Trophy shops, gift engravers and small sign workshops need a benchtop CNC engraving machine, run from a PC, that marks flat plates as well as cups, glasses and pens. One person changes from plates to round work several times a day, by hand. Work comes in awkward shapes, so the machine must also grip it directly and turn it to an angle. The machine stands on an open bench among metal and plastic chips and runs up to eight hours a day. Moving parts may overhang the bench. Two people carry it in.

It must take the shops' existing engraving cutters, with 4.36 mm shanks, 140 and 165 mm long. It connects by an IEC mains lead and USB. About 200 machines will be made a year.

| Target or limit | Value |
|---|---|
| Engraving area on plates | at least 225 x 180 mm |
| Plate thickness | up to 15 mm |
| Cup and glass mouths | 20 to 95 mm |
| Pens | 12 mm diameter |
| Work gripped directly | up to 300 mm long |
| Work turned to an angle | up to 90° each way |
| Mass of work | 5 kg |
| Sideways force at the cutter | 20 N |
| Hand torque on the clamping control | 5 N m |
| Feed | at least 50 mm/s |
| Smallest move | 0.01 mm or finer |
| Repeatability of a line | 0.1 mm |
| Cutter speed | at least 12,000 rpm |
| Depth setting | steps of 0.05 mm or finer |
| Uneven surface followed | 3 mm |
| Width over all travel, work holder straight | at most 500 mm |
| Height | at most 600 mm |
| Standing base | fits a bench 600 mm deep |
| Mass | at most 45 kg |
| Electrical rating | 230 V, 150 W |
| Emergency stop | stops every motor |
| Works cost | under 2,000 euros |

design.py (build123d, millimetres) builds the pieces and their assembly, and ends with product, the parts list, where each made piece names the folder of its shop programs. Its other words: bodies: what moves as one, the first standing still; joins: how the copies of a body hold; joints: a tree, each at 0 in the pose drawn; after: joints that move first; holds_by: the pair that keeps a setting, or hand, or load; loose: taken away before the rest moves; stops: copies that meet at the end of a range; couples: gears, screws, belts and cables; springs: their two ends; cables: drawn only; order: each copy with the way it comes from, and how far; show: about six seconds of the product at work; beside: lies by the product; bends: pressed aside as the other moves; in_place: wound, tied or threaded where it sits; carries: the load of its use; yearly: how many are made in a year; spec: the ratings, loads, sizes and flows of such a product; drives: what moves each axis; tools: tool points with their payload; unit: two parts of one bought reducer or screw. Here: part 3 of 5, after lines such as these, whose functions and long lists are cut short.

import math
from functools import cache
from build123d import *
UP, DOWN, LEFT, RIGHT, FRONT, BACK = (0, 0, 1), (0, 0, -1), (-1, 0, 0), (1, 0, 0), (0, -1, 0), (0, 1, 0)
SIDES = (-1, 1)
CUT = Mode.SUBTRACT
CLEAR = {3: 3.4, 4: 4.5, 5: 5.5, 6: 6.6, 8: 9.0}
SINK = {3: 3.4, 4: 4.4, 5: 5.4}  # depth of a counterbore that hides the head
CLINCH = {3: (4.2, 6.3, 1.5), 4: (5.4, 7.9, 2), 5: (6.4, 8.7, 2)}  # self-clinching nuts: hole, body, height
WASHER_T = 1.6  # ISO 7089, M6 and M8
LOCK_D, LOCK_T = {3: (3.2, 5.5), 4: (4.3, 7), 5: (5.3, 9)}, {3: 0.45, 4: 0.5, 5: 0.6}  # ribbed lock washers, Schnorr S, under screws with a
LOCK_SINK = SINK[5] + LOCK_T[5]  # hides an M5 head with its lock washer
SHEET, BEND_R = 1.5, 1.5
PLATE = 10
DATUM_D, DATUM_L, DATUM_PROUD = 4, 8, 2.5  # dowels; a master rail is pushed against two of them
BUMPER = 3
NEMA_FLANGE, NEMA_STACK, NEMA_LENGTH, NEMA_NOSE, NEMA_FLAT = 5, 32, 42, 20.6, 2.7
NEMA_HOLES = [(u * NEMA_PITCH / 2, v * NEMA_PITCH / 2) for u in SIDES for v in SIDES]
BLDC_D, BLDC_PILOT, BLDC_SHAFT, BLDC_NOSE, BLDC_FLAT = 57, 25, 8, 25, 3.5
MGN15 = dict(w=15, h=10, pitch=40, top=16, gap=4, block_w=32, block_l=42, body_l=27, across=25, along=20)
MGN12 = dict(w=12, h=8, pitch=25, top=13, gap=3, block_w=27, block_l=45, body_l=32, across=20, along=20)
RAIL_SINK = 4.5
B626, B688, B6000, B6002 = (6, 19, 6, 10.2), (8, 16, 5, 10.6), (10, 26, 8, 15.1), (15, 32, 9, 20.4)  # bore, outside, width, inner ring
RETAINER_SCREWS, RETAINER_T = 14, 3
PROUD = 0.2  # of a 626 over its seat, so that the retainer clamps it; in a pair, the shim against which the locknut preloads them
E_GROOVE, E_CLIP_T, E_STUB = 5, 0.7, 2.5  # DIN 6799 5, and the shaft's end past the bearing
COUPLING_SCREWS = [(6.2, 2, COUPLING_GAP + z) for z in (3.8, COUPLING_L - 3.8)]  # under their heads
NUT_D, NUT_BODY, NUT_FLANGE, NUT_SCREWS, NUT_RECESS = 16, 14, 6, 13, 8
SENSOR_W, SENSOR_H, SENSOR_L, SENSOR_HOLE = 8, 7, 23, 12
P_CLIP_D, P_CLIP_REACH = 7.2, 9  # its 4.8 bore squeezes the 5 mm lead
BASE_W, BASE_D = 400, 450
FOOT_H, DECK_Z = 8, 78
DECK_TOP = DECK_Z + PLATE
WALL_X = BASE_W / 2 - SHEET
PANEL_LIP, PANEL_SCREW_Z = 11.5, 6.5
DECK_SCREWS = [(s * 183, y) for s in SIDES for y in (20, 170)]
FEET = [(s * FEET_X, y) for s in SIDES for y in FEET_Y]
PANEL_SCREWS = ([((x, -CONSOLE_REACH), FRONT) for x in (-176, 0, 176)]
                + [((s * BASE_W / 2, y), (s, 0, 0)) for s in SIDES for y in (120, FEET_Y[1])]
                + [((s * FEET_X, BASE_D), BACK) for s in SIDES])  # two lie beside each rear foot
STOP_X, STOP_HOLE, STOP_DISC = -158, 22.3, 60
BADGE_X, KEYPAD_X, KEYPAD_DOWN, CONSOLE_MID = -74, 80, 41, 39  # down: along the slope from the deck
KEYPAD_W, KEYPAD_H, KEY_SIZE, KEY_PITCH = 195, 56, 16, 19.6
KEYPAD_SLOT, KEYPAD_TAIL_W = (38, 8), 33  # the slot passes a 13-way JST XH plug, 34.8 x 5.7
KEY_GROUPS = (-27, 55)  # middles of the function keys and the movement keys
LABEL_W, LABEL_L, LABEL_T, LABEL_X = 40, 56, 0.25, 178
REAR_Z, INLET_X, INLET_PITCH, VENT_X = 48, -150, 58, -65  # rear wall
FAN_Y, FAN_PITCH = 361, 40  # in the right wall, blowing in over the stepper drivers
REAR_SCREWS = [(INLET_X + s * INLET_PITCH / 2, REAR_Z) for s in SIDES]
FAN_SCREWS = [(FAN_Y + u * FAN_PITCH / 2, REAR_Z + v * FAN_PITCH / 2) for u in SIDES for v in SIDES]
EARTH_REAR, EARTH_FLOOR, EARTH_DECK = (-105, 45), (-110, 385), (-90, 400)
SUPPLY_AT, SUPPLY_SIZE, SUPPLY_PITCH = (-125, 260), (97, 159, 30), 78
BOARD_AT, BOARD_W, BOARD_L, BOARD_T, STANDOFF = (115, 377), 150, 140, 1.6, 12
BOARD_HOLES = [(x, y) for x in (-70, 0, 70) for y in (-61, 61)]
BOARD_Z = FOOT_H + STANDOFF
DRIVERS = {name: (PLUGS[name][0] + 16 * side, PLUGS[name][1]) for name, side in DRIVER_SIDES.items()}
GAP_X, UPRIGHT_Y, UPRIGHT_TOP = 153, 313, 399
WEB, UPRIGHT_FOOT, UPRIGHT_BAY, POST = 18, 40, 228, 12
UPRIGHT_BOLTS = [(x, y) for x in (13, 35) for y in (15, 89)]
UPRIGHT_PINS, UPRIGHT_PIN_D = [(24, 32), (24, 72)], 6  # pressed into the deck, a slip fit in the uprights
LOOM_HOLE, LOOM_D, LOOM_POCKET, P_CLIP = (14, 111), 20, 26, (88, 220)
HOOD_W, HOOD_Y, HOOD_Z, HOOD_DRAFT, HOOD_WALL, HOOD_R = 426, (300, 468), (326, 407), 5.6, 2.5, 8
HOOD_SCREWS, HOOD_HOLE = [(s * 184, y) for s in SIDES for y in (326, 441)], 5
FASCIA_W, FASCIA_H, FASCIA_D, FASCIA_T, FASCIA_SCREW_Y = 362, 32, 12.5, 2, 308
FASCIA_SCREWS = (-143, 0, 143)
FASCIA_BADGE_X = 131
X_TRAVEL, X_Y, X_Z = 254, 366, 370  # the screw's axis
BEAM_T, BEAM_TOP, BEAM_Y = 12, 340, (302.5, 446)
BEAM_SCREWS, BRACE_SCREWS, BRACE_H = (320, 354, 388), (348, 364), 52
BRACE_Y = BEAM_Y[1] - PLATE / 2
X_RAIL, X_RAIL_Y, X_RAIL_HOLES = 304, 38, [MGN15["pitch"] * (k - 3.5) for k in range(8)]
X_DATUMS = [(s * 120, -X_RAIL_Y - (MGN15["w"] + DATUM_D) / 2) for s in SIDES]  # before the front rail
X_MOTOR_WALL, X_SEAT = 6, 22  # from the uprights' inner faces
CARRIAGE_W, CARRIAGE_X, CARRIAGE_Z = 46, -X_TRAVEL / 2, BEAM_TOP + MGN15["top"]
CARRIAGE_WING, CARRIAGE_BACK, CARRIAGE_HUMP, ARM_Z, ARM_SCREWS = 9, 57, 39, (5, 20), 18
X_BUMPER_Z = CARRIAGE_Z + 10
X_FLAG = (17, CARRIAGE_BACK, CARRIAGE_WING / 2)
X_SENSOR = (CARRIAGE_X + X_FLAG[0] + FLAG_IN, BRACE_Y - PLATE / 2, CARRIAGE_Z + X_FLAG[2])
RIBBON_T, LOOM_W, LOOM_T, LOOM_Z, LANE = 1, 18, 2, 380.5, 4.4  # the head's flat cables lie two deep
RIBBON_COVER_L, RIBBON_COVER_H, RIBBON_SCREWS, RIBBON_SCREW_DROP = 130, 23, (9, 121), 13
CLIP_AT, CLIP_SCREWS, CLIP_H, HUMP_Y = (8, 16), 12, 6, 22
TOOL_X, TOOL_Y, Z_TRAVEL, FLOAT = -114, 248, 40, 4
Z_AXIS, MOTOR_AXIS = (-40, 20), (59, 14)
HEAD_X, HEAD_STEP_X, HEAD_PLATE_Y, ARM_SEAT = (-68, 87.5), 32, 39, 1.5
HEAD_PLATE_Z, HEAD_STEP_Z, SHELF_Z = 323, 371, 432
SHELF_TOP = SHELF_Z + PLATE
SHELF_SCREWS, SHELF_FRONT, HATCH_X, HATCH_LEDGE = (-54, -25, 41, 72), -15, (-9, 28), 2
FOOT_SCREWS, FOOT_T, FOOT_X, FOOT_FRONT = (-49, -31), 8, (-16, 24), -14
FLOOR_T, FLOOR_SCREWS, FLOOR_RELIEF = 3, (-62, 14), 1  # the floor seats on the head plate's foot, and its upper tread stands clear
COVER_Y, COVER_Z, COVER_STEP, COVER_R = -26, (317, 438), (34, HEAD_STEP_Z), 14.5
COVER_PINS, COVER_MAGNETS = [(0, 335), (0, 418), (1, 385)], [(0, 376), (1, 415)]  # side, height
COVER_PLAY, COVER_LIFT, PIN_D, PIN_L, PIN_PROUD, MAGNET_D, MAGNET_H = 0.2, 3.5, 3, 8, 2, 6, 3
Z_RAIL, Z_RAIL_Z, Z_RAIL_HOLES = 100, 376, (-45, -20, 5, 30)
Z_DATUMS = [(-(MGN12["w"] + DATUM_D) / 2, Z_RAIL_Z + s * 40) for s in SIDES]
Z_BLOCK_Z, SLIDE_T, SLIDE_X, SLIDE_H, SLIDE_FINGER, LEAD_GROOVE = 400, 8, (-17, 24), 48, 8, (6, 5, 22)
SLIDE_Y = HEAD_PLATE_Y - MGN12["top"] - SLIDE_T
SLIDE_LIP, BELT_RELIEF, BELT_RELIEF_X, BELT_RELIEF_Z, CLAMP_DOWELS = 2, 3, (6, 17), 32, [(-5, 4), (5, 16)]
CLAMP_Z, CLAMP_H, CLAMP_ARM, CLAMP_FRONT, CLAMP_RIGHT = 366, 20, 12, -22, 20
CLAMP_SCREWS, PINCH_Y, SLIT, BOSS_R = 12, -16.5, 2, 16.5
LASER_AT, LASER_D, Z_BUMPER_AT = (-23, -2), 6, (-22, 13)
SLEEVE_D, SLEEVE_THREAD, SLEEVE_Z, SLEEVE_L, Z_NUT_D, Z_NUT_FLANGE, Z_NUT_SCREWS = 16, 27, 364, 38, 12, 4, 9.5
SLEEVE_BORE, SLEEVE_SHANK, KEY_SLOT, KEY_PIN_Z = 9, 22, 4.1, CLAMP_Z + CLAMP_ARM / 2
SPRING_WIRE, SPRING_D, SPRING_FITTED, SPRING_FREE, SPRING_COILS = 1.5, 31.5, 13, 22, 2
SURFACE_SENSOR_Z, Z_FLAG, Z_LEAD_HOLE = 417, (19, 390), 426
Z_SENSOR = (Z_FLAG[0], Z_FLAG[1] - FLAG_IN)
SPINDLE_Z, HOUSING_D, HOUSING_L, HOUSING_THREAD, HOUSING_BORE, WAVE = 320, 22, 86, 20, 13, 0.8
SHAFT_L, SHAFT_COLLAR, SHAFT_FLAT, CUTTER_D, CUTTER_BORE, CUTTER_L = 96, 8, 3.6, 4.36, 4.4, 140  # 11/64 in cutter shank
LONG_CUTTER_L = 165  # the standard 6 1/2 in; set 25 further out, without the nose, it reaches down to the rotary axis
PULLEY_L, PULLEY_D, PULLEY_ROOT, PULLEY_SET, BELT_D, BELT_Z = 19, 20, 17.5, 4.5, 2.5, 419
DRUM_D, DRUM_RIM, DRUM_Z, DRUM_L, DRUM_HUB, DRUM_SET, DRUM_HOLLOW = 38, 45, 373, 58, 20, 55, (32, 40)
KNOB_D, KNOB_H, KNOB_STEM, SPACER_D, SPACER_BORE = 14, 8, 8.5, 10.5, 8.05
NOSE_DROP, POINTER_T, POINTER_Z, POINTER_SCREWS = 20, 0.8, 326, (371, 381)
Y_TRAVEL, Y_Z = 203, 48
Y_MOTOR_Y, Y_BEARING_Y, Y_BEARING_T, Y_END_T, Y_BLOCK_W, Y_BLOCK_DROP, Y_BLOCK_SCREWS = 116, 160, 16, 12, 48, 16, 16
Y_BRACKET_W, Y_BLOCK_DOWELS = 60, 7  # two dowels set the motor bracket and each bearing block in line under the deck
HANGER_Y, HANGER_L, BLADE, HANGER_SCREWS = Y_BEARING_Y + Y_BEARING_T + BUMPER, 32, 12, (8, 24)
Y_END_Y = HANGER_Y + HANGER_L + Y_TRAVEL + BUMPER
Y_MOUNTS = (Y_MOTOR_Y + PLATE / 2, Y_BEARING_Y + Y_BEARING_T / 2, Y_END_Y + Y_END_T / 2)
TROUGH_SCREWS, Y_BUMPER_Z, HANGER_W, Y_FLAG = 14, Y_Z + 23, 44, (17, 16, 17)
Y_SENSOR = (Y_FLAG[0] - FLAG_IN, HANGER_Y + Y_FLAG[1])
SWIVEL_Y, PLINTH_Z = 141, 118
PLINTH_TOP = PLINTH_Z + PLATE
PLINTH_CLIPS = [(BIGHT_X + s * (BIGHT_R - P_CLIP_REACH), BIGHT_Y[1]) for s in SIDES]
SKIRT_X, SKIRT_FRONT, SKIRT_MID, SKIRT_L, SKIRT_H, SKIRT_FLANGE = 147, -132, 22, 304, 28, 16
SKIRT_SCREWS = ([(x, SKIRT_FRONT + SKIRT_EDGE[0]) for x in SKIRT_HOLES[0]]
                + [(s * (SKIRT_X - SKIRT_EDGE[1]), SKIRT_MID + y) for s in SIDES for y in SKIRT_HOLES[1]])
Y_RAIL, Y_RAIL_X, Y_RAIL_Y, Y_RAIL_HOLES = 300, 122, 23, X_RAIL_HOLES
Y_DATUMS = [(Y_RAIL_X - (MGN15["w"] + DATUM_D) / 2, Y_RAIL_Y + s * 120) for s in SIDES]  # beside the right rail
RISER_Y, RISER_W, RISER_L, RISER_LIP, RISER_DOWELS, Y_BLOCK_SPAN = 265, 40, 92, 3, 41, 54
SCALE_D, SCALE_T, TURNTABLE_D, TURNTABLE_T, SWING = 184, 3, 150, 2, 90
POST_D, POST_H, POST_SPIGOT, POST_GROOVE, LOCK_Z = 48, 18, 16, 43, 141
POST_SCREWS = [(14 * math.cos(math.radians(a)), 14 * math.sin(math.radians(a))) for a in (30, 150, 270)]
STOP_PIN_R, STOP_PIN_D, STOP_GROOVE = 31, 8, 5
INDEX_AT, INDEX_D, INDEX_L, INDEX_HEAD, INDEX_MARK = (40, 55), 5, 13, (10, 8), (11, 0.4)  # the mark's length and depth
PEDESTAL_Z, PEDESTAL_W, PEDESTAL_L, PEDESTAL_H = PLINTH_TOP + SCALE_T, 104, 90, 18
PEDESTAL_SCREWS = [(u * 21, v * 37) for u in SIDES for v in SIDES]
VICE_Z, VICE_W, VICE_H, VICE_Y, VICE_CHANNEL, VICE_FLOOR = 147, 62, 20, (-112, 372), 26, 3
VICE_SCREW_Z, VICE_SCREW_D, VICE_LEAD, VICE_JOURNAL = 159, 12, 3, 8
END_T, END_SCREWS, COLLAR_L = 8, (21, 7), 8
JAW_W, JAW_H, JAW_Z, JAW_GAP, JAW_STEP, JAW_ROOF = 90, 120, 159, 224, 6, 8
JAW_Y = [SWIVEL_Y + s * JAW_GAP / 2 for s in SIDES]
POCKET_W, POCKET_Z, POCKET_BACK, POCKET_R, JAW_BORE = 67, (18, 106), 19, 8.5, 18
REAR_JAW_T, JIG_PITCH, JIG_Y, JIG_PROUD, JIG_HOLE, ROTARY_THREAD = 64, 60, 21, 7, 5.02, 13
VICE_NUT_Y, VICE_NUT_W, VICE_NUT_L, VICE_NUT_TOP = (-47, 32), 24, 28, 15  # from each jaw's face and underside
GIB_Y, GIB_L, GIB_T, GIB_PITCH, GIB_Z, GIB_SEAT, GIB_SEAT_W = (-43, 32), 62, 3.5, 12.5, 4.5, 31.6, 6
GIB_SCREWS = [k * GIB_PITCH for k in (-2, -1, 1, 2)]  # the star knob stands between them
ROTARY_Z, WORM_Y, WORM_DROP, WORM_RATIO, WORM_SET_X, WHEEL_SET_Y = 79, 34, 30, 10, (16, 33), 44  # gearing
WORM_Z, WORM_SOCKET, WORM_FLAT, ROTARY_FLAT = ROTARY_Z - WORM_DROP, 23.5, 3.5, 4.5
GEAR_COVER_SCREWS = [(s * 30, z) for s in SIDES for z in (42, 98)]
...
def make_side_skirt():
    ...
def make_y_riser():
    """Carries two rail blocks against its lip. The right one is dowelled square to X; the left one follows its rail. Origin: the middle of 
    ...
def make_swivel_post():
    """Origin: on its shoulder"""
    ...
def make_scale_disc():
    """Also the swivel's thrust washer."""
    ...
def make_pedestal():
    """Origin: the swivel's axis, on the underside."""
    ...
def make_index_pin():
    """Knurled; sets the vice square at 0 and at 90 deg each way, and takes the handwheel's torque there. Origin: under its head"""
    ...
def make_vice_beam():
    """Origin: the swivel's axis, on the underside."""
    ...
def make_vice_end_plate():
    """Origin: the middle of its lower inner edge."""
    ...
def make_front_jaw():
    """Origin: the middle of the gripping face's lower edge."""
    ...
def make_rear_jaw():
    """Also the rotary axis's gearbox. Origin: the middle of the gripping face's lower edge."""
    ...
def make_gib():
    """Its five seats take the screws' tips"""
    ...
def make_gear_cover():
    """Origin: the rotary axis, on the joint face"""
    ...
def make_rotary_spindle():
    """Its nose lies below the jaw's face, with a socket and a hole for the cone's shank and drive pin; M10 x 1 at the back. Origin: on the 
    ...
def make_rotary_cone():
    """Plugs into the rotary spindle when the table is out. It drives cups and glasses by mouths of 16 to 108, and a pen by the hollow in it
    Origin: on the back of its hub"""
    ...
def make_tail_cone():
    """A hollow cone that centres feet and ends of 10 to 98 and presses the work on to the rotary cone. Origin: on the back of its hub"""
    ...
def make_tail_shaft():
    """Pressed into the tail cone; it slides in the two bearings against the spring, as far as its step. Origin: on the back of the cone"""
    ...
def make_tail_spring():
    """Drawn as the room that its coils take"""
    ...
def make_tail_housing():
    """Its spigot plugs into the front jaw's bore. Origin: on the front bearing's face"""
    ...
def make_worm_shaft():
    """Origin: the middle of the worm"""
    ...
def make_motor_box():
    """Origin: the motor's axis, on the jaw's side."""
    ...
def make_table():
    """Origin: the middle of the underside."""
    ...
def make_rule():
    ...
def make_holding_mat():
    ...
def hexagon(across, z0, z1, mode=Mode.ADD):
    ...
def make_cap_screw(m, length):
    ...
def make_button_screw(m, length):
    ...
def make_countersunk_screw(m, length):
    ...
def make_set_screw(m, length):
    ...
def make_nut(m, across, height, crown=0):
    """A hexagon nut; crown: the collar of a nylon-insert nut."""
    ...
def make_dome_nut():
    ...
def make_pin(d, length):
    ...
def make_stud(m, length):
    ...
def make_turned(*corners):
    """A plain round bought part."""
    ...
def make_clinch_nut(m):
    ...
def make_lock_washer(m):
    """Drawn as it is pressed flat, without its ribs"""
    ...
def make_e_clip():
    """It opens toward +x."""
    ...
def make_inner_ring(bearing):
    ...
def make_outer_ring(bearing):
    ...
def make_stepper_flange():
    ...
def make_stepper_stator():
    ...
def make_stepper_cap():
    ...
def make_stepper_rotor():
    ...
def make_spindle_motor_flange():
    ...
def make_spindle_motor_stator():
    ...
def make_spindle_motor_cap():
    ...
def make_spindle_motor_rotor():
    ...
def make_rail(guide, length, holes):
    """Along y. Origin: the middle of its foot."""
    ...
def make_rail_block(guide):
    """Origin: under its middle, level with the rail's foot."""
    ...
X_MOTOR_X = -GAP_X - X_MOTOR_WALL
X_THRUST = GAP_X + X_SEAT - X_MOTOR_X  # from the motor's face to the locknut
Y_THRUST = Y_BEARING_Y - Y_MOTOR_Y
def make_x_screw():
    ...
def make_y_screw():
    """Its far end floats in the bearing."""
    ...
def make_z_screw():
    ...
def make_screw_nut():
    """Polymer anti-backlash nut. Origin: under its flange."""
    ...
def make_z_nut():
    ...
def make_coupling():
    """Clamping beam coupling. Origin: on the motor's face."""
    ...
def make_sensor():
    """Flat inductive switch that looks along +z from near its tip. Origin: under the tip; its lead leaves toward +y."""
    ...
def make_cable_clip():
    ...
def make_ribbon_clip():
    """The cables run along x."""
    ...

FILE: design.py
def make_p_clip():
    """Origin: under its screw; the cable runs along x."""
    with BuildPart() as clip:
        pad("X", 10, rect((-P_CLIP_REACH, 4.5), (0, 2.4)))
        drilled([(5, -P_CLIP_REACH, P_CLIP_D / 2)], RIGHT, P_CLIP_D, 10, mode=Mode.ADD)
        drilled([(5, -P_CLIP_REACH, P_CLIP_D / 2)], RIGHT, P_CLIP_D - 2.4, 10)
        drilled([(0, 0, 2.4)], UP, CLEAR[3], 2.4)
    return clip.part


def make_belt():
    """Round polyurethane belt, from the spindle's axis along x to the drum's."""
    small, large, span = PULLEY_ROOT / 2 + BELT_D / 2, DRUM_D / 2 + BELT_D / 2, math.hypot(*MOTOR_AXIS)
    sine = (large - small) / span
    touch = [(x - r * sine, s * r * math.sqrt(1 - sine ** 2)) for x, r in ((0, small), (span, large)) for s in SIDES]
    with BuildPart() as belt:
        with BuildLine() as path:
            Line(touch[0], touch[2])
            ThreePointArc(touch[2], (span + large, 0), touch[3])
            Line(touch[3], touch[1])
            ThreePointArc(touch[1], (-small, 0), touch[0])
        with BuildSketch(Plane(path.wire() @ 0, z_dir=path.wire() % 0)):
            Circle(BELT_D / 2 - 0.02)
        sweep(path=path.wire())
    return belt.part


def make_cutter(length=CUTTER_L):
    """Carbide-tipped, half ground. Origin: its point."""
    with BuildPart() as cutter:
        turned([(0, 0), (0.3, 0), (CUTTER_D, 7.5), (CUTTER_D, length, 0.3), (0, length)])
        pad("Y", 6, rect((-3, -0.05), (0, 10)), CUT)
    return cutter.part


def make_vice_screw():
    """Left and right hand Tr12 x 3. Origin: the beam's front end; it runs along z."""
    length, tip, clear = VICE_Y[1] - VICE_Y[0], WHEEL_Y - VICE_Y[0] - 22, COLLAR_L + 4
    middle, d = SWIVEL_Y - VICE_Y[0], VICE_JOURNAL - 0.04
    with BuildPart() as screw:
        turned([(0, tip), (d, tip, 0.5), (d, clear), (VICE_SCREW_D, clear, 1), (VICE_SCREW_D, middle - 4), (VICE_JOURNAL, middle - 4), (VICE_JOURNAL, middle + 4),
                (VICE_SCREW_D, middle + 4), (VICE_SCREW_D, length - clear, 1), (d, length - clear), (d, length + END_T, 0.5), (0, length + END_T)])
        pad("Y", 10, rect((VICE_JOURNAL / 2 - 0.5, 5), (tip, -END_T - 3)), CUT)
    return screw.part


def make_vice_nut(stud):
    """Bronze block nut. Origin: on the screw's axis."""
    with BuildPart() as nut:
        pad("Z", (-8, VICE_NUT_TOP), rect(VICE_NUT_W, VICE_NUT_L, 4))
        drilled([(0, VICE_NUT_L / 2, 0)], BACK, VICE_SCREW_D + 0.1, VICE_NUT_L)
        if stud:
            drilled([(0, 0, VICE_NUT_TOP)], UP, 8, 8.5)
    return nut.part


def hubbed(corners, d, z, m):
    """A bought hub with one tapped hole for a set screw."""
    with BuildPart() as hub:
        turned(corners)
        tapped([(d / 2, 0, z)], RIGHT, m, d / 2, through=True)
    return hub.part


def make_collar():
    return hubbed([(VICE_JOURNAL, 0), (16, 0, 0.4), (16, COLLAR_L, 0.4), (VICE_JOURNAL, COLLAR_L)], 16, COLLAR_L / 2, 4)


def make_worm():
    """Its four threads are drawn as their pitch cylinder"""
    return hubbed([(8, -12), (19.8, -12, 1), (19.8, 12, 1), (16, 12), (16, 20), (8, 20)], 16, WORM_SET_X[0], 3)


def make_worm_wheel():
    """Origin: the middle of its forty teeth, which are drawn as their pitch cylinder"""
    return hubbed([(B6000[0], -5), (39.8, -5, 1), (39.8, 5, 1), (19, 5), (19, 15), (B6000[0], 15)], 19, WHEEL_SET_Y - WORM_Y, 4)


def make_handwheel():
    """Two spokes. Origin: the back of its hub; the grip lies toward +x."""
    with BuildPart() as wheel:
        revolve(outline(Plane.XZ, rect((WHEEL_D / 2 - 7, WHEEL_D / 2), (21, 39), 3)), Axis.Z)
        turned([(0, 0), (22, 0, 1), (24, 30), (0, 30)])
        pad("Y", 23, [(-31, 27), (-12, 20), (12, 20), (31, 27), (34, 35), (14, 30), (-14, 30), (-34, 35)])
        drilled([(CRANK, 0, 39)], UP, 17, 14, mode=Mode.ADD)
        drilled([(0, 0, 0)], DOWN, VICE_JOURNAL, 23)
        drilled([(CRANK, 0, 39)], UP, 6, 11)
        tapped([(12, 0, WHEEL_SET)], RIGHT, 4, 12, through=True)
    return wheel.part


def make_grip():
    with BuildPart() as grip:
        revolve(outline(Plane.XZ, [(0, -10), (3, -10), (3, 0), (6.5, 0), (7.5, 45, 5), (0, 45)]), Axis.Z)
    return grip.part


def make_clamp_lever():
    """Adjustable lever with an M6 stud. Origin: the stud's tip; the handle lies toward +x."""
    with BuildPart() as lever:
        turned([(0, 0), (6, 0, 0.6), (6, 40), (12, 40), (14, 46), (14, 66, 2), (0, 66)])
        with BuildSketch(Plane.YZ.offset(2)), Locations((0, 58)):
            RectangleRounded(11, 11, 4)
        with BuildSketch(Plane.YZ.offset(54)), Locations((0, 68)):
            RectangleRounded(9, 8, 3.5)
        loft()
    return lever.part


def make_star_knob():
    """M4 stud. Origin: the stud's tip."""
    with BuildPart() as knob:
        turned([(0, 0), (4, 0, 0.4), (4, 20), (12, 20), (12, 25), (0, 25)])
        with BuildSketch(Plane.XY.offset(25)) as star:
            Circle(13.5)
            with PolarLocations(15.5, 6):
                Circle(4.5, mode=CUT)
            fillet(star.vertices(), 1.5)
        extrude(amount=7)
    return knob.part


def make_hex_spacer():
    with BuildPart() as spacer:
        hexagon(7, 0, BOX_SPACER)
        turned([(0, -12), (4, -12, 0.4), (4, 0), (0, 0)])
        drilled([(0, 0, BOX_SPACER)], UP, 4, 10)
    return spacer.part

def make_keypad():
    """Membrane keypad with sixteen embossed keys and four lamps."""
    with BuildPart() as keypad:
        pad("Z", (0, 0.8), rect(KEYPAD_W, KEYPAD_H, 2))
        pad("Z", (-6, 0), rect(KEYPAD_TAIL_W, 3))
        with BuildSketch(Plane.XY.offset(0.8)):
            with Locations(*[(x, -2) for x in KEY_GROUPS]), GridLocations(KEY_PITCH, KEY_PITCH + 1, 4, 2):
                RectangleRounded(KEY_SIZE, KEY_SIZE, 2.5)
            with Locations((-89, -4)), GridLocations(1, 8, 1, 4):
                Circle(1.5)
        extrude(amount=0.8)
    return keypad.part


def make_stop_body():
    """22 mm stop switch with its two contacts. Origin: on the legend disc."""
    return make_turned((0, -30), (21, -30), (21, -14), (22, -14), (22, 0), (28, 0), (27, 7, 1), (14.2, 7), (14.2, -4), (0, -4))


def make_stop_button():
    with BuildPart() as button:
        revolve(outline(Plane.XZ, [(0, -4), (7.05, -4), (7.05, 11), (14.5, 11, 1), (14, 20, 3), (6, 21), (5, 20.4), (0, 20.4)]), Axis.Z)
    return button.part


def make_power_supply():
    with BuildPart() as supply:
        pad("Z", (0, SUPPLY_SIZE[2]), rect(*SUPPLY_SIZE[:2], 1))
        pad("Z", (16, SUPPLY_SIZE[2]), rect(80, (SUPPLY_SIZE[1] / 2 - 14, SUPPLY_SIZE[1] / 2)), CUT)  # terminal strip
        drilled([(0, s * SUPPLY_PITCH / 2, 0) for s in SIDES], DOWN, 3, 5)
    return supply.part


def make_mains_inlet():
    """Origin: on the wall's outer face, z outward."""
    with BuildPart() as inlet:
        pad("Z", (-42, 0), rect(48, 28, 1))
        pad("Z", (0, 3), rect(INLET_PITCH + 9, 33, 4))
        pad("Z", (-13, 3), [(-21, -10), (3, -10), (3, 5), (-2, 10), (-16, 10), (-21, 5)], CUT)  # IEC 60320 C14
        with Locations((-16, -2, -8), (-2, -2, -8), (-9, 2, -8)):
            Box(2, 4, 12)
        pad("Z", (3, 6), rect((9, 21), 19, 1))
        drilled([(s * INLET_PITCH / 2, 0, 3) for s in SIDES], UP, CLEAR[3], 3)
    return inlet.part


def make_stepper_driver():
    """A carrier on two pin strips, with a finned sink on its chip. Origin: on the main board."""
    with BuildPart() as driver:
        for s in SIDES:
            pad("Z", (0, 2.5), rect(sorted((s * 5.1, s * 7.6)), 20.3))
        pad("Z", (2.5, 4.1), rect(15.2, 20.3))
        pad("Z", (4.1, 17.1), rect(9, 9))
        for y in (-2, 0, 2):
            pad("Z", (7.1, 17.1), rect(9, (y - 0.6, y + 0.6)), CUT)
    return driver.part


def make_fan():
    with BuildPart() as fan:
        pad("Z", (0, 10), rect(50, 50, 4))
        drilled([(0, 0, 10)], UP, 47, 10)
        turned(rect((0, 22), (0, 10)))
        with Locations((0, 0, 5)), PolarLocations(17, 7):
            Box(14, 9, 1, rotation=(35, 0, 0))
        drilled([(u * FAN_PITCH / 2, v * FAN_PITCH / 2, 10) for u in SIDES for v in SIDES], UP, 3, 10)
    return fan.part


# ================================================================ assembly
def screws(points, way):
    return [facing(p, way) for p in points]


def on_washers(places, m):
    """Where the heads bear that have a lock washer under them."""
    return [place * Pos(0, 0, LOCK_T[m]) for place in places]


def grub(frame, z, tip, length):
    """A set screw along a frame's x axis whose tip lies at the radius tip."""
    return frame * facing((tip + length, 0, z), RIGHT)


if __name__ == "__main__":
    deck = Pos(0, 0, DECK_Z)
    tool = Pos(TOOL_X, TOOL_Y, 0)
    swivel = Pos(0, SWIVEL_Y, 0)
    spindle = tool * Pos(0, 0, SPINDLE_Z)
    z_axis = tool * Pos(*Z_AXIS, 0)
    carriage = Pos(CARRIAGE_X, X_Y, CARRIAGE_Z)
    front_jaw, rear_jaw = (Pos(0, y, JAW_Z) for y in JAW_Y)
    rotary = rear_jaw * facing((0, 0, ROTARY_Z), BACK, UP)
    cone = Pos(*CONE_AT) * Rot(-30, 0, 0) * facing((0, 0, CONE_L + CONE_TIP / 2 * CONE_SLOPE), DOWN)  # on its side
    tail = facing((*TAIL_AT, TAIL_L), DOWN)
    worm = rear_jaw * facing((0, WORM_Y, WORM_Z), RIGHT, BACK)
    box = rear_jaw * Pos(JAW_W / 2, WORM_Y, WORM_Z)
    drum = tool * Pos(*MOTOR_AXIS, DRUM_Z)
    crank = (math.cos(math.radians(WHEEL_ANGLE)), 0, math.sin(math.radians(WHEEL_ANGLE)))
    wheel = facing((0, WHEEL_Y, VICE_SCREW_Z), FRONT, crank)
    stop = deck * on_console(STOP_X, CONSOLE_MID, 1)

    motors = [facing((0, Y_MOTOR_Y, Y_Z), FRONT), facing((X_MOTOR_X, X_Y, X_Z), LEFT), z_axis * Pos(0, 0, SHELF_TOP), box * facing((0, 0, 0), RIGHT, BACK)]  # Y, X, Z, rotary
    y_shaft, x_shaft, z_shaft = shafts = [motor * Rot(180, 0, 0) for motor in motors[:3]]
    spindle_motor = tool * Pos(*MOTOR_AXIS, SHELF_TOP)
    motor_screws = [motor * Pos(u, v, NEMA_FLANGE) for motor in (*motors[:3], spindle_motor) for u, v in NEMA_HOLES]
    motor_screws += [box * facing((NEMA_FLANGE, u, v), RIGHT) for u, v in NEMA_HOLES[::3]]
    bearings = [*[y_shaft * Pos(0, 0, z) for z in (Y_THRUST + B626[2], Y_THRUST - PROUD, Y_END_Y - Y_MOTOR_Y)],
                *[x_shaft * Pos(0, 0, z) for z in (X_THRUST - 2 * B626[2], X_THRUST - B626[2] + PROUD)],
                z_axis * Pos(0, 0, HEAD_PLATE_Z - FOOT_T), worm * Pos(0, 0, -JAW_W / 2 - PROUD)]
    retainers = [facing((0, Y_BEARING_Y - PROUD, Y_Z), FRONT), facing((GAP_X + X_SEAT + PROUD, X_Y, X_Z), RIGHT, BACK),
                 rear_jaw * facing((-JAW_W / 2 - PROUD, WORM_Y, WORM_Z), LEFT, BACK)]
    nuts = [facing((0, HANGER_Y + HANGER_L - NUT_RECESS, Y_Z), BACK), facing((CARRIAGE_X + CARRIAGE_W / 2 - NUT_RECESS, X_Y, X_Z), RIGHT, BACK)]
    y_rails = [facing((s * Y_RAIL_X, SWIVEL_Y + Y_RAIL_Y, PLINTH_Z), DOWN) for s in SIDES]
    y_blocks = [facing((u * Y_RAIL_X, RISER_Y + v * Y_BLOCK_SPAN / 2, PLINTH_Z), DOWN) for u in SIDES for v in SIDES]
    x_rails, x_blocks = ([Location((x, X_Y + s * X_RAIL_Y, BEAM_TOP), 90) for s in SIDES] for x in (0, CARRIAGE_X))
    z_rail, z_block = (tool * facing((0, HEAD_PLATE_Y, z), FRONT) for z in (Z_RAIL_Z, Z_BLOCK_Z))
    sensors = [facing((*Y_SENSOR, DECK_Z), DOWN, BACK), facing(X_SENSOR, FRONT, UP), tool * facing((Z_SENSOR[0], HEAD_PLATE_Y, Z_SENSOR[1]), FRONT),
               tool * facing((SLIDE_X[0], SLIDE_Y + SLIDE_T / 2 + SENSOR_HOLE, SURFACE_SENSOR_Z), LEFT, DOWN)]  # Y, X and Z home, surface
    flags = [Pos(0, HANGER_Y, Y_Z) * Pos(*Y_FLAG), carriage * facing(X_FLAG, BACK), tool * facing((Z_FLAG[0], SLIDE_Y + SLIDE_T, Z_FLAG[1]), BACK)]
    bumpers = [facing((0, HANGER_Y - BUMPER, Y_BUMPER_Z), FRONT), facing((0, Y_END_Y, Y_BUMPER_Z), BACK),
               *[facing((s * GAP_X, X_Y - X_RAIL_Y, X_BUMPER_Z), (s, 0, 0)) for s in SIDES],
               tool * facing((*Z_BUMPER_AT, HEAD_PLATE_Z), DOWN), tool * Pos(SLIDE_X[0] + SLIDE_FINGER / 2, SLIDE_Y + SLIDE_T / 2, SHELF_Z)]
    earths = [facing((EARTH_REAR[0], BASE_D, EARTH_REAR[1]), FRONT), Pos(*EARTH_FLOOR, FOOT_H)]
    deck_earth = facing((*EARTH_DECK, DECK_Z), DOWN)
    panel_screws = [facing((x, y, FOOT_H + PANEL_SCREW_Z), way) for (x, y), way in PANEL_SCREWS]
    supply_screws = screws([(SUPPLY_AT[0], SUPPLY_AT[1] + s * SUPPLY_PITCH / 2, FOOT_H) for s in SIDES], DOWN)
    y_mount_screws = [Pos(s * Y_BLOCK_SCREWS, y, DECK_TOP - LOCK_SINK) for y in Y_MOUNTS for s in SIDES]
    trough_screws = screws([(s * TROUGH_SCREWS, y, Y_Z - Y_BLOCK_DROP - SHEET) for y in Y_MOUNTS[1:] for s in SIDES], DOWN)
    skirt_screws = screws([(x, SWIVEL_Y + y, PLINTH_Z - SHEET) for x, y in SKIRT_SCREWS], DOWN)
    fascia_screws = screws([(x, FASCIA_SCREW_Y, HOOD_Z[0]) for x in FASCIA_SCREWS], DOWN)
    head_screws = screws([(CARRIAGE_X + s * ARM_SCREWS, TOOL_Y + HEAD_PLATE_Y + LOCK_SINK, CARRIAGE_Z + sum(ARM_Z) / 2) for s in SIDES], FRONT)
    floor_screws = [tool * facing((x, HEAD_PLATE_Y + PLATE / 2, HEAD_PLATE_Z - FLOOR_T), DOWN) for x in FLOOR_SCREWS]
    p_clips = [facing((BASE_W / 2 - WEB, UPRIGHT_Y + P_CLIP[0], DECK_TOP + P_CLIP[1]), LEFT, FRONT),
               *[swivel * facing((x, y, PLINTH_TOP), UP, way) for (x, y), way in zip(PLINTH_CLIPS, (FRONT, BACK))]]
    vice_ends = [Pos(0, VICE_Y[0], VICE_Z), Location((0, VICE_Y[1], VICE_Z), 180)]
    bushes = [end * facing((0, 0, VICE_SCREW_Z - VICE_Z), BACK, UP) for end in vice_ends]
    gib_screws = [(y + at + k, JAW_Z + GIB_Z) for y, at in zip(JAW_Y, GIB_Y) for k in GIB_SCREWS]
    spindle_bearings = [spindle * Pos(0, 0, z) for z in (0, HOUSING_L - B688[2])]
    socket_bearing, rotary_bearing = (rotary * Pos(0, 0, z) for z in (SOCKET_SEAT, REAR_JAW_T + PLATE - B6000[2]))
    tail_bearings = [tail * Pos(0, 0, TAIL_END + k * B6000[2]) for k in range(2)]
    datums = [*[Pos(x, X_Y + y, BEAM_TOP) for x, y in X_DATUMS], *[swivel * facing((x, y, PLINTH_Z), DOWN) for x, y in Y_DATUMS],
              *[tool * facing((x, HEAD_PLATE_Y, z), FRONT) for x, z in Z_DATUMS]]
    dowels = [*[Pos(Y_RAIL_X, RISER_Y + s * RISER_DOWELS, DECK_TOP) for s in SIDES], *[tool * facing((x, SLIDE_Y, CLAMP_Z + z), BACK) for x, z in CLAMP_DOWELS],
              *[Pos(s * Y_BLOCK_DOWELS, y, DECK_Z) for y in Y_MOUNTS for s in SIDES]]
    cover_pins, cover_magnets = ([tool * facing((HEAD_X[side], HEAD_PLATE_Y + PLATE / 2, z), (SIDES[side], 0, 0)) for side, z in places] for places in (COVER_PINS, COVER_MAGNETS))
    cap, button, sunk, headless = make_cap_screw, make_button_screw, make_countersunk_screw, make_set_screw

    def each(places, piece):
        return [place * piece for place in places]

    assembly = Compound(children=[
        deck * make_console_shell(),  # Console shell-1
        deck * make_deck(),  # Deck-1
        *each(screws([(x, y, DECK_Z - SHEET) for x, y in DECK_SCREWS], DOWN), make_clinch_nut(5)),  # Deck nut
        *each(screws([(x, y, DECK_TOP) for x, y in DECK_SCREWS], UP), sunk(5, 16)),  # Deck screw
        Pos(0, 0, FOOT_H) * make_bottom_panel(),  # Bottom panel-1
        *each(panel_screws, make_lock_washer(3)),  # Panel lock washer
        *each(on_washers(panel_screws, 3), button(3, 6)),  # Panel screw
        *each([at * facing((0, 0, -2 * SHEET), DOWN) for at in panel_screws], make_clinch_nut(3)),  # Panel nut
        *each(screws([(x, BASE_D - SHEET, z) for x, z in REAR_SCREWS], FRONT), make_clinch_nut(3)),  # Inlet nut
        *each([Pos(x, y, FOOT_H + SHEET) for x, y in FEET], make_clinch_nut(4)),  # Foot nut
        *each([Pos(x, y, 0) for x, y in FEET], make_turned((10, 0), (20, 0, 1), (22, FOOT_H), (4.3, FOOT_H), (4.3, 4), (10, 4))),  # Foot
        *each(screws([(x, y, 4) for x, y in FEET], DOWN), button(4, 10)),  # Foot screw
        *each([Pos(s * LABEL_X, UPRIGHT_Y - 1 - LABEL_L / 2, DECK_TOP) for s in SIDES], make_warning_label()),  # Warning label
        deck * on_console(BADGE_X, CONSOLE_MID + 1) * make_console_badge(),  # Console badge-1
        deck * on_console(KEYPAD_X, KEYPAD_DOWN) * make_keypad(),  # Keypad-1
        stop * make_turned(*rect((STOP_HOLE, STOP_DISC), (-1, 0))),  # Stop legend-1
        stop * make_stop_body(),  # Stop switch-1
        stop * make_stop_button(),  # Stop button-1
        stop * make_turned(*rect((22, 29), (-6 - SHEET, -1 - SHEET))),  # Stop ring nut-1
        facing((INLET_X, BASE_D, REAR_Z), BACK) * make_mains_inlet(),  # Mains inlet-1
        facing((WALL_X, FAN_Y, REAR_Z), LEFT) * make_fan(),  # Fan-1
        *each(screws([(BASE_W / 2, y, z) for y, z in FAN_SCREWS], RIGHT), button(3, 8)),  # Fan screw
        *each(screws([(x, BASE_D + 3, z) for x, z in REAR_SCREWS], BACK), button(3, 8)),  # Rear screw
        *each(earths, make_turned((0, 0), (4, 0), (4, 12, 0.45), (0, 12))),  # Earth stud
        *each([*[earth * Pos(0, 0, SHEET) for earth in earths], deck_earth], make_turned(*rect((4.3, 8), (0, 0.8)))),  # Earth washer
        deck_earth * Pos(0, 0, 0.8) * button(4, 6),  # Earth screw-1
        *each([earth * Pos(0, 0, SHEET + 0.8) for earth in earths], make_nut(4, 7, 3.2)),  # Earth nut
        Pos(*SUPPLY_AT, FOOT_H + SHEET) * make_power_supply(),  # Power supply-1
        *each(supply_screws, make_lock_washer(3)),  # Supply lock washer
        *each(on_washers(supply_screws, 3), button(3, 6)),  # Supply screw
        *each([Pos(BOARD_AT[0] + x, BOARD_AT[1] + y, FOOT_H) for x, y in BOARD_HOLES], make_turned(*rect((3, CLINCH[3][0]), (0, STANDOFF)))),  # Standoff
        Pos(*BOARD_AT, BOARD_Z) * make_main_board(),  # Main board-1
        *each([Pos(BOARD_AT[0] + x, BOARD_AT[1] + y, BOARD_Z + BOARD_T) for x, y in BOARD_HOLES], button(3, 6)),  # Board screw
        *each([Pos(BOARD_AT[0] + x, BOARD_AT[1] + y, BOARD_Z + BOARD_T) for x, y in DRIVERS.values()], make_stepper_driver()),  # Stepper driver

        *each(motors, make_stepper_flange()),  # Stepper flange
        *each(motors, make_stepper_stator()),  # Stepper stator
        *each(motors, make_stepper_cap()),  # Stepper cap
        *each(motors, make_stepper_rotor()),  # Stepper rotor
        *each(motor_screws, cap(4, 10)),  # Motor screw
        *each(shafts, make_coupling()),  # Coupling
        *each([shaft * facing(point, BACK) for shaft in shafts for point in COUPLING_SCREWS], cap(3, 8)),  # Coupling screw
        *each(bearings, make_inner_ring(B626)),  # Screw bearing inner
        *each(bearings, make_outer_ring(B626)),  # Screw bearing outer
        *each([at * Pos(0, 0, -B626[2]) for at in retainers[:2]], make_turned(*rect((16, 18.9), (-PROUD, 0)))),  # Bearing shim
        *each([at * Pos(0, 0, -E_CLIP_T) for at in bearings[5:]], make_e_clip()),  # E-clip
        *each(retainers, make_bearing_retainer()),  # Bearing retainer
        *each([at * Pos(s * RETAINER_SCREWS, 0, RETAINER_T) for at in retainers for s in SIDES], button(3, 10)),  # Retainer screw
        *each(retainers[:2], make_nut(6, 10, 5.2, 1.8)),  # Screw locknut
        *each([at * Pos(s * NUT_SCREWS, 0, NUT_FLANGE) for at in nuts for s in SIDES], button(3, 12)),  # Nut screw
        *each(sensors, make_sensor()),  # Proximity switch
        *each([at * Pos(0, SENSOR_HOLE, SENSOR_H) for at in sensors], button(3, 12)),  # Switch screw
        *each(flags, cap(5, 8)),  # Home flag
        *each(bumpers, make_turned((0, -BUMPER), (6.7, -BUMPER), (8, 0), (0, 0))),  # Bumper
        *each([at * Pos(0, 0, DATUM_PROUD - DATUM_L) for at in datums], make_pin(DATUM_D, DATUM_L)),  # Datum pin
        *each([at * Pos(0, 0, -DATUM_L / 2) for at in dowels], make_pin(DATUM_D, DATUM_L)),  # Dowel

        Pos(0, Y_MOTOR_Y, Y_Z) * make_y_motor_bracket(),  # Y motor bracket-1
        Pos(0, Y_BEARING_Y, Y_Z) * make_y_bearing_block(),  # Y bearing block-1
        Pos(0, Y_END_Y, Y_Z) * make_y_end_block(),  # Y end block-1
        *each(y_mount_screws, make_lock_washer(5)),  # Y mount lock washer
        *each(on_washers(y_mount_screws, 5), cap(5, 12)),  # Y mount screw
        y_shaft * make_y_screw(),  # Y screw-1
        nuts[0] * make_screw_nut(),  # Y nut-1
        Pos(0, HANGER_Y, Y_Z) * make_y_hanger(),  # Y hanger-1
        *each([Pos(0, HANGER_Y + y, PLINTH_TOP - SINK[5]) for y in HANGER_SCREWS], cap(5, 12)),  # Hanger screw
        Pos(0, Y_BEARING_Y, Y_Z - Y_BLOCK_DROP) * make_chip_trough(),  # Chip trough-1
        *each(trough_screws, make_lock_washer(4)),  # Trough lock washer
        *each(on_washers(trough_screws, 4), button(4, 8)),  # Trough screw
        swivel * Pos(0, 0, PLINTH_Z) * make_plinth_plate(),  # Plinth plate-1
        swivel * Pos(0, SKIRT_FRONT, PLINTH_Z) * make_front_skirt(),  # Front skirt-1
        *each([swivel * Location((s * SKIRT_X, SKIRT_MID, PLINTH_Z), s * 90) for s in SIDES], make_side_skirt()),  # Side skirt
        *each(skirt_screws, make_lock_washer(3)),  # Skirt lock washer
        *each(on_washers(skirt_screws, 3), button(3, 6)),  # Skirt screw
        *each(y_rails, make_rail(MGN15, Y_RAIL, Y_RAIL_HOLES)),  # Y rail
        *each([rail * Pos(0, y, MGN15["h"] - RAIL_SINK) for rail in y_rails for y in Y_RAIL_HOLES], cap(3, 10)),  # Y rail screw
        *each(y_blocks, make_rail_block(MGN15)),  # Y block
        *each([Pos(s * Y_RAIL_X, RISER_Y, DECK_TOP) for s in SIDES], make_y_riser()),  # Y riser
        *each([block * Pos(u, v, MGN15["top"] + 9) for block in y_blocks for u, v in block_holes(MGN15)], cap(3, 12)),  # Y block screw
        *each([block * Pos(0, 0, PLINTH_Z - DECK_Z) for block in y_blocks], cap(5, 20)),  # Riser screw

        Pos(-GAP_X, UPRIGHT_Y, DECK_TOP) * make_left_upright(),  # Left upright-1
        Pos(GAP_X, UPRIGHT_Y, DECK_TOP) * make_right_upright(),  # Right upright-1
        *each([Pos(s * (GAP_X + x), UPRIGHT_Y + y, DECK_TOP - 8) for s in SIDES for x, y in UPRIGHT_PINS], make_pin(UPRIGHT_PIN_D, 16)),  # Upright dowel
        *each(screws([(s * (GAP_X + x), UPRIGHT_Y + y, DECK_Z - SHEET) for s in SIDES for x, y in UPRIGHT_BOLTS], DOWN), cap(6, 25)),  # Upright bolt
        Pos(0, X_Y, BEAM_TOP) * make_x_beam(),  # X beam-1
        *each([facing((s * (GAP_X + 20), y, BEAM_TOP - BEAM_T / 2), (s, 0, 0)) for s in SIDES for y in BEAM_SCREWS], cap(5, 30)),  # Beam screw
        Pos(0, BRACE_Y, BEAM_TOP) * make_rear_brace(),  # Rear brace-1
        *each([facing((s * (GAP_X + 20), BRACE_Y, z), (s, 0, 0)) for s in SIDES for z in BRACE_SCREWS], cap(5, 30)),  # Brace screw
        Pos(0, BRACE_Y - PLATE / 2, LOOM_Z) * make_ribbon_cover(),  # Ribbon cover-1
        *each(screws([(x, BRACE_Y - PLATE / 2 - SHEET, LOOM_Z - RIBBON_SCREW_DROP) for x in RIBBON_SCREWS], FRONT), button(3, 8)),  # Ribbon screw
        *each(p_clips, make_p_clip()),  # P-clip
        *each([at * Pos(0, 0, 2.4) for at in p_clips], button(3, 8)),  # P-clip screw
        *each(x_rails, make_rail(MGN15, X_RAIL, X_RAIL_HOLES)),  # X rail
        *each([rail * Pos(0, y, MGN15["h"] - RAIL_SINK) for rail in x_rails for y in X_RAIL_HOLES], cap(3, 10)),  # X rail screw
        *each(x_blocks, make_rail_block(MGN15)),  # X block
        carriage * make_x_carriage(),  # X carriage-1
        *each([block * Pos(u, v, MGN15["top"] + CARRIAGE_WING) for block in x_blocks for u, v in block_holes(MGN15)], cap(3, 12)),  # X block screw
        x_shaft * make_x_screw(),  # X screw-1
        nuts[1] * make_screw_nut(),  # X nut-1
        carriage * Pos(*CLIP_AT, CARRIAGE_HUMP) * make_cable_clip(),  # Cable clip-1
        carriage * facing((CLIP_AT[0] - 3, HUMP_Y, LOOM_Z - CARRIAGE_Z), BACK) * make_ribbon_clip(),  # Ribbon clip-1
        *each([carriage * Pos(CLIP_AT[0] + s * CLIP_SCREWS, CLIP_AT[1], CARRIAGE_HUMP + CLIP_H) for s in SIDES], button(3, 10)),  # Clip screw
        Pos(0, HOOD_Y[0], HOOD_Z[0]) * make_fascia(),  # Fascia-1
        *each(fascia_screws, make_lock_washer(4)),  # Fascia lock washer
        *each(on_washers(fascia_screws, 4), button(4, 10)),  # Fascia screw
        facing((FASCIA_BADGE_X, HOOD_Y[0], HOOD_Z[0] + FASCIA_H / 2), FRONT) * make_fascia_badge(),  # Fascia badge-1
        Pos(0, sum(HOOD_Y) / 2, HOOD_Z[0]) * make_hood(),  # Hood-1
        *each([Pos(x, y, UPRIGHT_TOP + HOOD_WALL) for x, y in HOOD_SCREWS], button(4, 10)),  # Hood screw

        tool * Pos(0, HEAD_PLATE_Y, HEAD_PLATE_Z) * make_head_plate(),  # Head plate-1
        *each(head_screws, make_lock_washer(5)),  # Head lock washer
        *each(on_washers(head_screws, 5), cap(5, 16)),  # Head screw
        tool * Pos(0, 0, SHELF_Z) * make_motor_shelf(),  # Motor shelf-1
        *each([tool * Pos(x, HEAD_PLATE_Y + PLATE / 2, SHELF_TOP - SINK[4]) for x in SHELF_SCREWS], cap(4, 12)),  # Shelf screw
        z_axis * Pos(0, 0, HEAD_PLATE_Z) * make_z_foot(),  # Z foot-1
        *each([tool * facing((x, HEAD_PLATE_Y + PLATE / 2, HEAD_PLATE_Z - FOOT_T + SINK[4]), DOWN) for x in FOOT_SCREWS], cap(4, 12)),  # Z foot screw
        z_rail * make_rail(MGN12, Z_RAIL, Z_RAIL_HOLES),  # Z rail-1
        *each([z_rail * Pos(0, y, MGN12["h"] - RAIL_SINK) for y in Z_RAIL_HOLES], cap(3, 8)),  # Z rail screw
        z_block * make_rail_block(MGN12),  # Z block-1
        tool * Pos(0, SLIDE_Y, CLAMP_Z) * make_slide_plate(),  # Slide plate-1
        *each([z_block * Pos(u, v, MGN12["top"] + SLIDE_T - 3) for u, v in block_holes(MGN12)], cap(3, 8)),  # Z block screw
        tool * Pos(0, 0, CLAMP_Z) * make_spindle_block(),  # Spindle block-1
        *each([tool * facing((s * CLAMP_SCREWS, SLIDE_Y + SLIDE_T - SINK[4], CLAMP_Z + CLAMP_H / 2), BACK) for s in SIDES], cap(4, 10)),  # Slide screw
        tool * facing((CLAMP_RIGHT - 10, PINCH_Y, CLAMP_Z + CLAMP_H / 2), RIGHT) * cap(4, 20),  # Pinch screw-1
        z_shaft * make_z_screw(),  # Z screw-1
        z_axis * Pos(0, 0, SLEEVE_Z + SLEEVE_L) * make_z_nut(),  # Z nut-1
        z_axis * Pos(0, 0, SLEEVE_Z + SLEEVE_L + Z_NUT_FLANGE) * make_surface_flag(),  # Surface flag-1
        *each([z_axis * Pos(0, s * Z_NUT_SCREWS, SLEEVE_Z + SLEEVE_L + Z_NUT_FLANGE + SHEET) for s in SIDES], button(3, 10)),  # Z nut screw
        z_axis * Pos(0, 0, SLEEVE_Z) * make_nut_sleeve(),  # Nut sleeve-1
        z_axis * Pos(0, 0, CLAMP_Z + CLAMP_ARM) * make_pressure_spring(),  # Pressure spring-1

        z_axis * Pos(0, 0, CLAMP_Z + CLAMP_ARM + SPRING_FITTED) * make_spring_adjuster(),  # Spring adjuster-1
        z_axis * facing((-BOSS_R - 0.5, 0, KEY_PIN_Z), RIGHT) * make_pin(4, 12),  # Key pin-1
        tool * Pos(*LASER_AT, CLAMP_Z) * make_turned((0, -5), (3, -5), (3, -6), (LASER_D, -6), (LASER_D, CLAMP_ARM), (0, CLAMP_ARM)),  # Laser pointer-1
        spindle * make_spindle_housing(),  # Spindle housing-1
        spindle * make_spindle_shaft(),  # Spindle shaft-1
        *each(spindle_bearings, make_inner_ring(B688)),  # Spindle bearing inner
        *each(spindle_bearings, make_outer_ring(B688)),  # Spindle bearing outer
        spindle_bearings[1] * make_turned(*rect((13.4, 15.8), (-WAVE, 0))),  # Wave spring-1
        spindle * Pos(0, 0, B688[2]) * make_bearing_spacer(),  # Bearing spacer-1
        spindle * Pos(0, 0, HOUSING_L) * make_spindle_pulley(),  # Spindle pulley-1
        spindle * Pos(0, 0, HOUSING_L + PULLEY_L) * make_cutter_knob(),  # Cutter knob-1
        spindle * Pos(0, 0, -NOSE_DROP - 0.2) * make_cutter(),  # Cutter-1
        spindle * make_depth_ring(),  # Depth ring-1
        spindle * Pos(0, 0, -12.5) * make_nose_retainer(),  # Nose retainer-1
        spindle * Pos(0, 0, -NOSE_DROP) * make_nose(),  # Nose-1
        tool * Pos(CLAMP_RIGHT, 0, POINTER_Z) * make_pointer(),  # Pointer-1
        *each([tool * facing((CLAMP_RIGHT + POINTER_T, 0, z), RIGHT) for z in POINTER_SCREWS], button(3, 5)),  # Pointer screw
        spindle_motor * make_spindle_motor_flange(),  # Spindle motor flange-1
        spindle_motor * make_spindle_motor_stator(),  # Spindle motor stator-1
        spindle_motor * make_spindle_motor_cap(),  # Spindle motor cap-1
        spindle_motor * make_spindle_motor_rotor(),  # Spindle motor rotor-1
        drum * make_motor_drum(),  # Motor drum-1
        *each([grub(spindle, HOUSING_L + PULLEY_SET, SHAFT_FLAT, 5), grub(drum, DRUM_SET, BLDC_FLAT, 5)], headless(3, 5)),  # Hub set screw
        *each([grub(spindle, HOUSING_L + PULLEY_L + KNOB_H / 2, CUTTER_D / 2, 4), grub(worm, WORM_SET_X[0], WORM_FLAT, 4), grub(worm, WORM_SET_X[1], NEMA_FLAT, 4)], headless(3, 4)),  # Short set screw
        tool * Location((0, 0, BELT_Z), math.degrees(math.atan2(MOTOR_AXIS[1], MOTOR_AXIS[0]))) * make_belt(),  # Belt-1
        tool * Pos(0, 0, HEAD_PLATE_Z) * make_head_floor(),  # Head floor-1
        *each(floor_screws, make_lock_washer(4)),  # Floor lock washer
        *each(on_washers(floor_screws, 4), button(4, 8)),  # Floor screw
        tool * Pos(0, 0, SHELF_TOP) * make_cutter_hatch(),  # Cutter hatch-1
        tool * Pos(0, COVER_Y, COVER_Z[0]) * make_head_cover(),  # Head cover-1
        *each([at * Pos(0, 0, PIN_PROUD - PIN_L) for at in cover_pins], make_pin(PIN_D, PIN_L)),  # Cover pin
        *each([at * Pos(0, 0, COVER_PLAY - MAGNET_H) for at in cover_magnets], make_turned((0, 0), (MAGNET_D, 0, 0.15), (MAGNET_D, MAGNET_H, 0.15), (0, MAGNET_H))),  # Cover magnet

        swivel * Pos(0, 0, PLINTH_TOP) * make_swivel_post(),  # Swivel post-1
        *each([swivel * Pos(x, y, PLINTH_TOP + POST_H - SINK[5]) for x, y in POST_SCREWS], cap(5, 20)),  # Post screw
        swivel * Pos(0, STOP_PIN_R, PLINTH_Z + 1) * make_pin(STOP_PIN_D, 16),  # Swivel stop pin-1
        swivel * Pos(0, 0, PLINTH_TOP) * make_scale_disc(),  # Scale disc-1
        swivel * Pos(0, 0, PEDESTAL_Z) * make_pedestal(),  # Pedestal-1
        swivel * Pos(*INDEX_AT, PEDESTAL_Z + TURNTABLE_T) * make_index_pin(),  # Index pin-1
        *each(screws([(x, SWIVEL_Y + y, PEDESTAL_Z + 7) for x, y in PEDESTAL_SCREWS], DOWN), cap(5, 16)),  # Pedestal screw
        swivel * facing((-POST_GROOVE / 2, 0, LOCK_Z), LEFT, FRONT) * make_clamp_lever(),  # Clamp lever-1
        grub(swivel, LOCK_Z, POST_GROOVE / 2 + 0.5, 35) * headless(6, 35),  # Keeper screw-1
        swivel * facing((PEDESTAL_W / 2, 0, LOCK_Z), RIGHT) * make_nut(6, 10, 3),  # Keeper nut-1
        swivel * Pos(0, 0, VICE_Z) * make_vice_beam(),  # Vice beam-1
        *each(vice_ends, make_vice_end_plate()),  # Vice end plate
        *each([end * facing((s * END_SCREWS[0], -END_T, END_SCREWS[1]), FRONT) for end in vice_ends for s in SIDES], button(5, 16)),  # End plate screw
        *each(bushes, make_turned((VICE_JOURNAL, -END_T), (VICE_JOURNAL + 2, -END_T, 0.3), (VICE_JOURNAL + 2, 0), (15, 0), (15, 1), (VICE_JOURNAL, 1))),  # Vice bush
        facing((0, VICE_Y[0], VICE_SCREW_Z), BACK, crank) * make_vice_screw(),  # Vice screw-1
        *each([bush * Pos(0, 0, 1.05) for bush in bushes], make_collar()),  # Thrust collar
        *each([grub(bush, 1.05 + COLLAR_L / 2, VICE_JOURNAL / 2 - 0.02, 4) for bush in bushes], headless(4, 4)),  # Collar set screw
        wheel * make_handwheel(),  # Handwheel-1
        wheel * make_turned(*rect((0, 21), (30, 30.6))),  # Handwheel cap-1
        wheel * Pos(CRANK, 0, 39) * make_grip(),  # Handwheel grip-1
        *each([grub(wheel, WHEEL_SET, VICE_JOURNAL / 2 - 0.5, 5), grub(rotary, WHEEL_SET_Y, ROTARY_FLAT, 5)], headless(4, 5)),  # Wheel set screw
        front_jaw * make_front_jaw(),  # Front jaw-1
        rear_jaw * make_rear_jaw(),  # Rear jaw-1
        front_jaw * Pos(0, VICE_NUT_Y[0], 0) * make_vice_nut(True),  # Front vice nut-1
        rear_jaw * Pos(0, VICE_NUT_Y[1], 0) * make_vice_nut(False),  # Rear vice nut-1
        front_jaw * Pos(0, VICE_NUT_Y[0], POCKET_Z[0] + 9) * make_stud(8, 20),  # Jaw stud-1
        front_jaw * Pos(0, VICE_NUT_Y[0], POCKET_Z[0]) * make_turned(*rect((8.4, 16), (0, WASHER_T))),  # Jaw washer-1
        front_jaw * Pos(0, VICE_NUT_Y[0], POCKET_Z[0] + WASHER_T) * make_dome_nut(),  # Dome nut-1
        rear_jaw * facing((0, VICE_NUT_Y[1] + VICE_NUT_L / 2 + 16, (JAW_ROOF + VICE_NUT_TOP) / 2), BACK) * headless(3, 16),  # Nut set screw-1
        *each([jaw * Pos(-GIB_SEAT, y, GIB_Z) for jaw, y in zip((front_jaw, rear_jaw), GIB_Y)], make_gib()),  # Gib
        *each(screws([(-GIB_SEAT - 16, y, z) for y, z in gib_screws], LEFT), headless(5, 16)),  # Gib screw
        *each(screws([(-JAW_W / 2, y, z) for y, z in gib_screws], LEFT), make_nut(5, 8, 2.5)),  # Gib nut
        front_jaw * facing((-GIB_SEAT, GIB_Y[0], GIB_Z), LEFT) * make_star_knob(),  # Star knob-1
        *each([Pos(u * JIG_PITCH / 2, y + v * JIG_Y, JAW_Z + JAW_H + JIG_PROUD - 16) for y, v in zip(JAW_Y, SIDES) for u in SIDES], make_pin(5, 16)),  # Jig pin
        worm * make_worm_shaft(),  # Worm shaft-1
        worm * make_worm(),  # Worm-1
        rotary * Pos(0, 0, WORM_Y) * make_worm_wheel(),  # Worm wheel-1
        rotary * make_rotary_spindle(),  # Rotary spindle-1
        socket_bearing * make_inner_ring(B6002),  # Socket bearing inner-1
        socket_bearing * make_outer_ring(B6002),  # Socket bearing outer-1
        rotary_bearing * make_inner_ring(B6000),  # Rotary bearing inner-1
        rotary_bearing * make_outer_ring(B6000),  # Rotary bearing outer-1
        rotary * Pos(0, 0, REAR_JAW_T + PLATE) * make_nut(10, 16, 8.4, 3),  # Rotary locknut-1
        rear_jaw * Pos(0, WHEEL_SET_Y, JAW_H) * headless(6, 8),  # Grease plug-1
        rear_jaw * Pos(0, REAR_JAW_T, ROTARY_Z) * make_gear_cover(),  # Gear cover-1
        *each([rear_jaw * facing((x, REAR_JAW_T + PLATE - SINK[4], z), BACK) for x, z in GEAR_COVER_SCREWS], cap(4, 12)),  # Gear cover screw
        *each([box * facing((NEMA_FLANGE, u, v), RIGHT) for u, v in NEMA_HOLES[1:3]], make_hex_spacer()),  # Box spacer
        box * make_motor_box(),  # Motor box-1
        *each([box * facing((NEMA_FLANGE + BOX_SPACER + SHEET, u, v), RIGHT) for u, v in NEMA_HOLES[1:3]], button(4, 8)),  # Box screw
        box * facing((BOX_CABLE, BOX_W / 2, 0), BACK) * make_turned((5.2, -3), (12, -3), (12, -SHEET), (9, -SHEET), (9, 0), (12, 0), (12, 2, 0.8), (5.2, 2)),  # Grommet-1
        swivel * Pos(0, 0, TABLE_Z) * make_table(),  # Table-1
        swivel * Pos(RULE_X, 0, TABLE_Z + PLATE) * make_rule(),  # Rule-1
        *each([swivel * Pos(RULE_X - 3, y, TABLE_Z + PLATE + RULE_T) for y in RULE_SCREWS], sunk(3, 8)),  # Rule screw
        swivel * Pos(TOOL_X + MAT_W / 2, 0, TABLE_Z + PLATE) * make_holding_mat(),  # Holding mat-1

        cone * make_rotary_cone(),  # Rotary cone-1
        cone * Pos(0, 0, 1 - SOCKET_L) * make_pin(SOCKET_D, CONE_SHANK),  # Cone shank-1
        cone * Pos(DRIVE_PIN_R, 0, -PIN_L / 2) * make_pin(PIN_D, PIN_L),  # Drive pin-1
        tail * make_tail_cone(),  # Tail cone-1
        tail * make_tail_shaft(),  # Tail shaft-1
        tail * Pos(0, 0, TAIL_BEARING) * make_tail_spring(),  # Tail spring-1
        tail * Pos(0, 0, TAIL_BEARING) * make_tail_housing(),  # Tail housing-1
        *each(tail_bearings, make_inner_ring(B6000)),  # Tail bearing inner
        *each(tail_bearings, make_outer_ring(B6000)),  # Tail bearing outer
        tail * Pos(0, 0, TAIL_END - WASHER_T) * make_turned(*rect((6.4, 12), (0, WASHER_T))),  # Tail washer-1
        tail * facing((0, 0, TAIL_END - WASHER_T), DOWN) * cap(6, 10),  # Tail screw-1
        facing((-LONG_CUTTER_L / 2, LONG_CUTTER_Y, CUTTER_D / 2), RIGHT) * make_cutter(LONG_CUTTER_L),  # Long cutter-1
    ])


# ================================================================ product
def copies(name, first, last=None):
    """Names of copies: 1 to first, or first to last."""
    return [f"{name}-{k}" for k in (range(first, last + 1) if last else range(1, first + 1))]


def one(*names):
    return [f"{name}-1" for name in names]


def thread(d, pitch, start, end, male=False):
    """Start and end are points, or places on the z axis."""
    start, end = (list(p) if isinstance(p, tuple) else [0, 0, p] for p in (start, end))
    return {"male": male, "d": d, "pitch": pitch, "from": start, "to": end}


def made(name, material, finish, **more):
    return {name: {"folder": name.lower().replace(" ", "_"), "material": material, "finish": finish, **more}}


def bought(name, finish=None, material=None, grams=None, threads=None):
    facts = {"bought": name, "finish": finish, "material": material, "grams": grams, "threads": threads}
    return {key: value for key, value in facts.items() if value}


def put(names, way=UP, travel=40, **more):
    return {"put": [names] if isinstance(names, str) else names, "from": list(way), "travel": travel, **more}


def group(name, first, *steps):
    return {"group": name, "steps": [{"put": [first] if isinstance(first, str) else first}, *steps]}


def locked(name, first, last, way=UP, travel=40):
    """Lock washers, then their screws."""
    return [put(copies(f"{name} {part}", first, last), way, travel) for part in ("lock washer", "screw")]


def stepper(k):
    return [f"Stepper {part}-{k}" for part in ("flange", "stator", "cap", "rotor")]


def coupling(k, way):
    """A coupling, and its screw on the lead screw's side."""
    return [put(f"Coupling-{k}", way), put(f"Coupling screw-{2 * k}", COUPLING_KEY[k], 20)]


def bearing(name, k):
    return [f"{name} bearing inner-{k}", f"{name} bearing outer-{k}"]
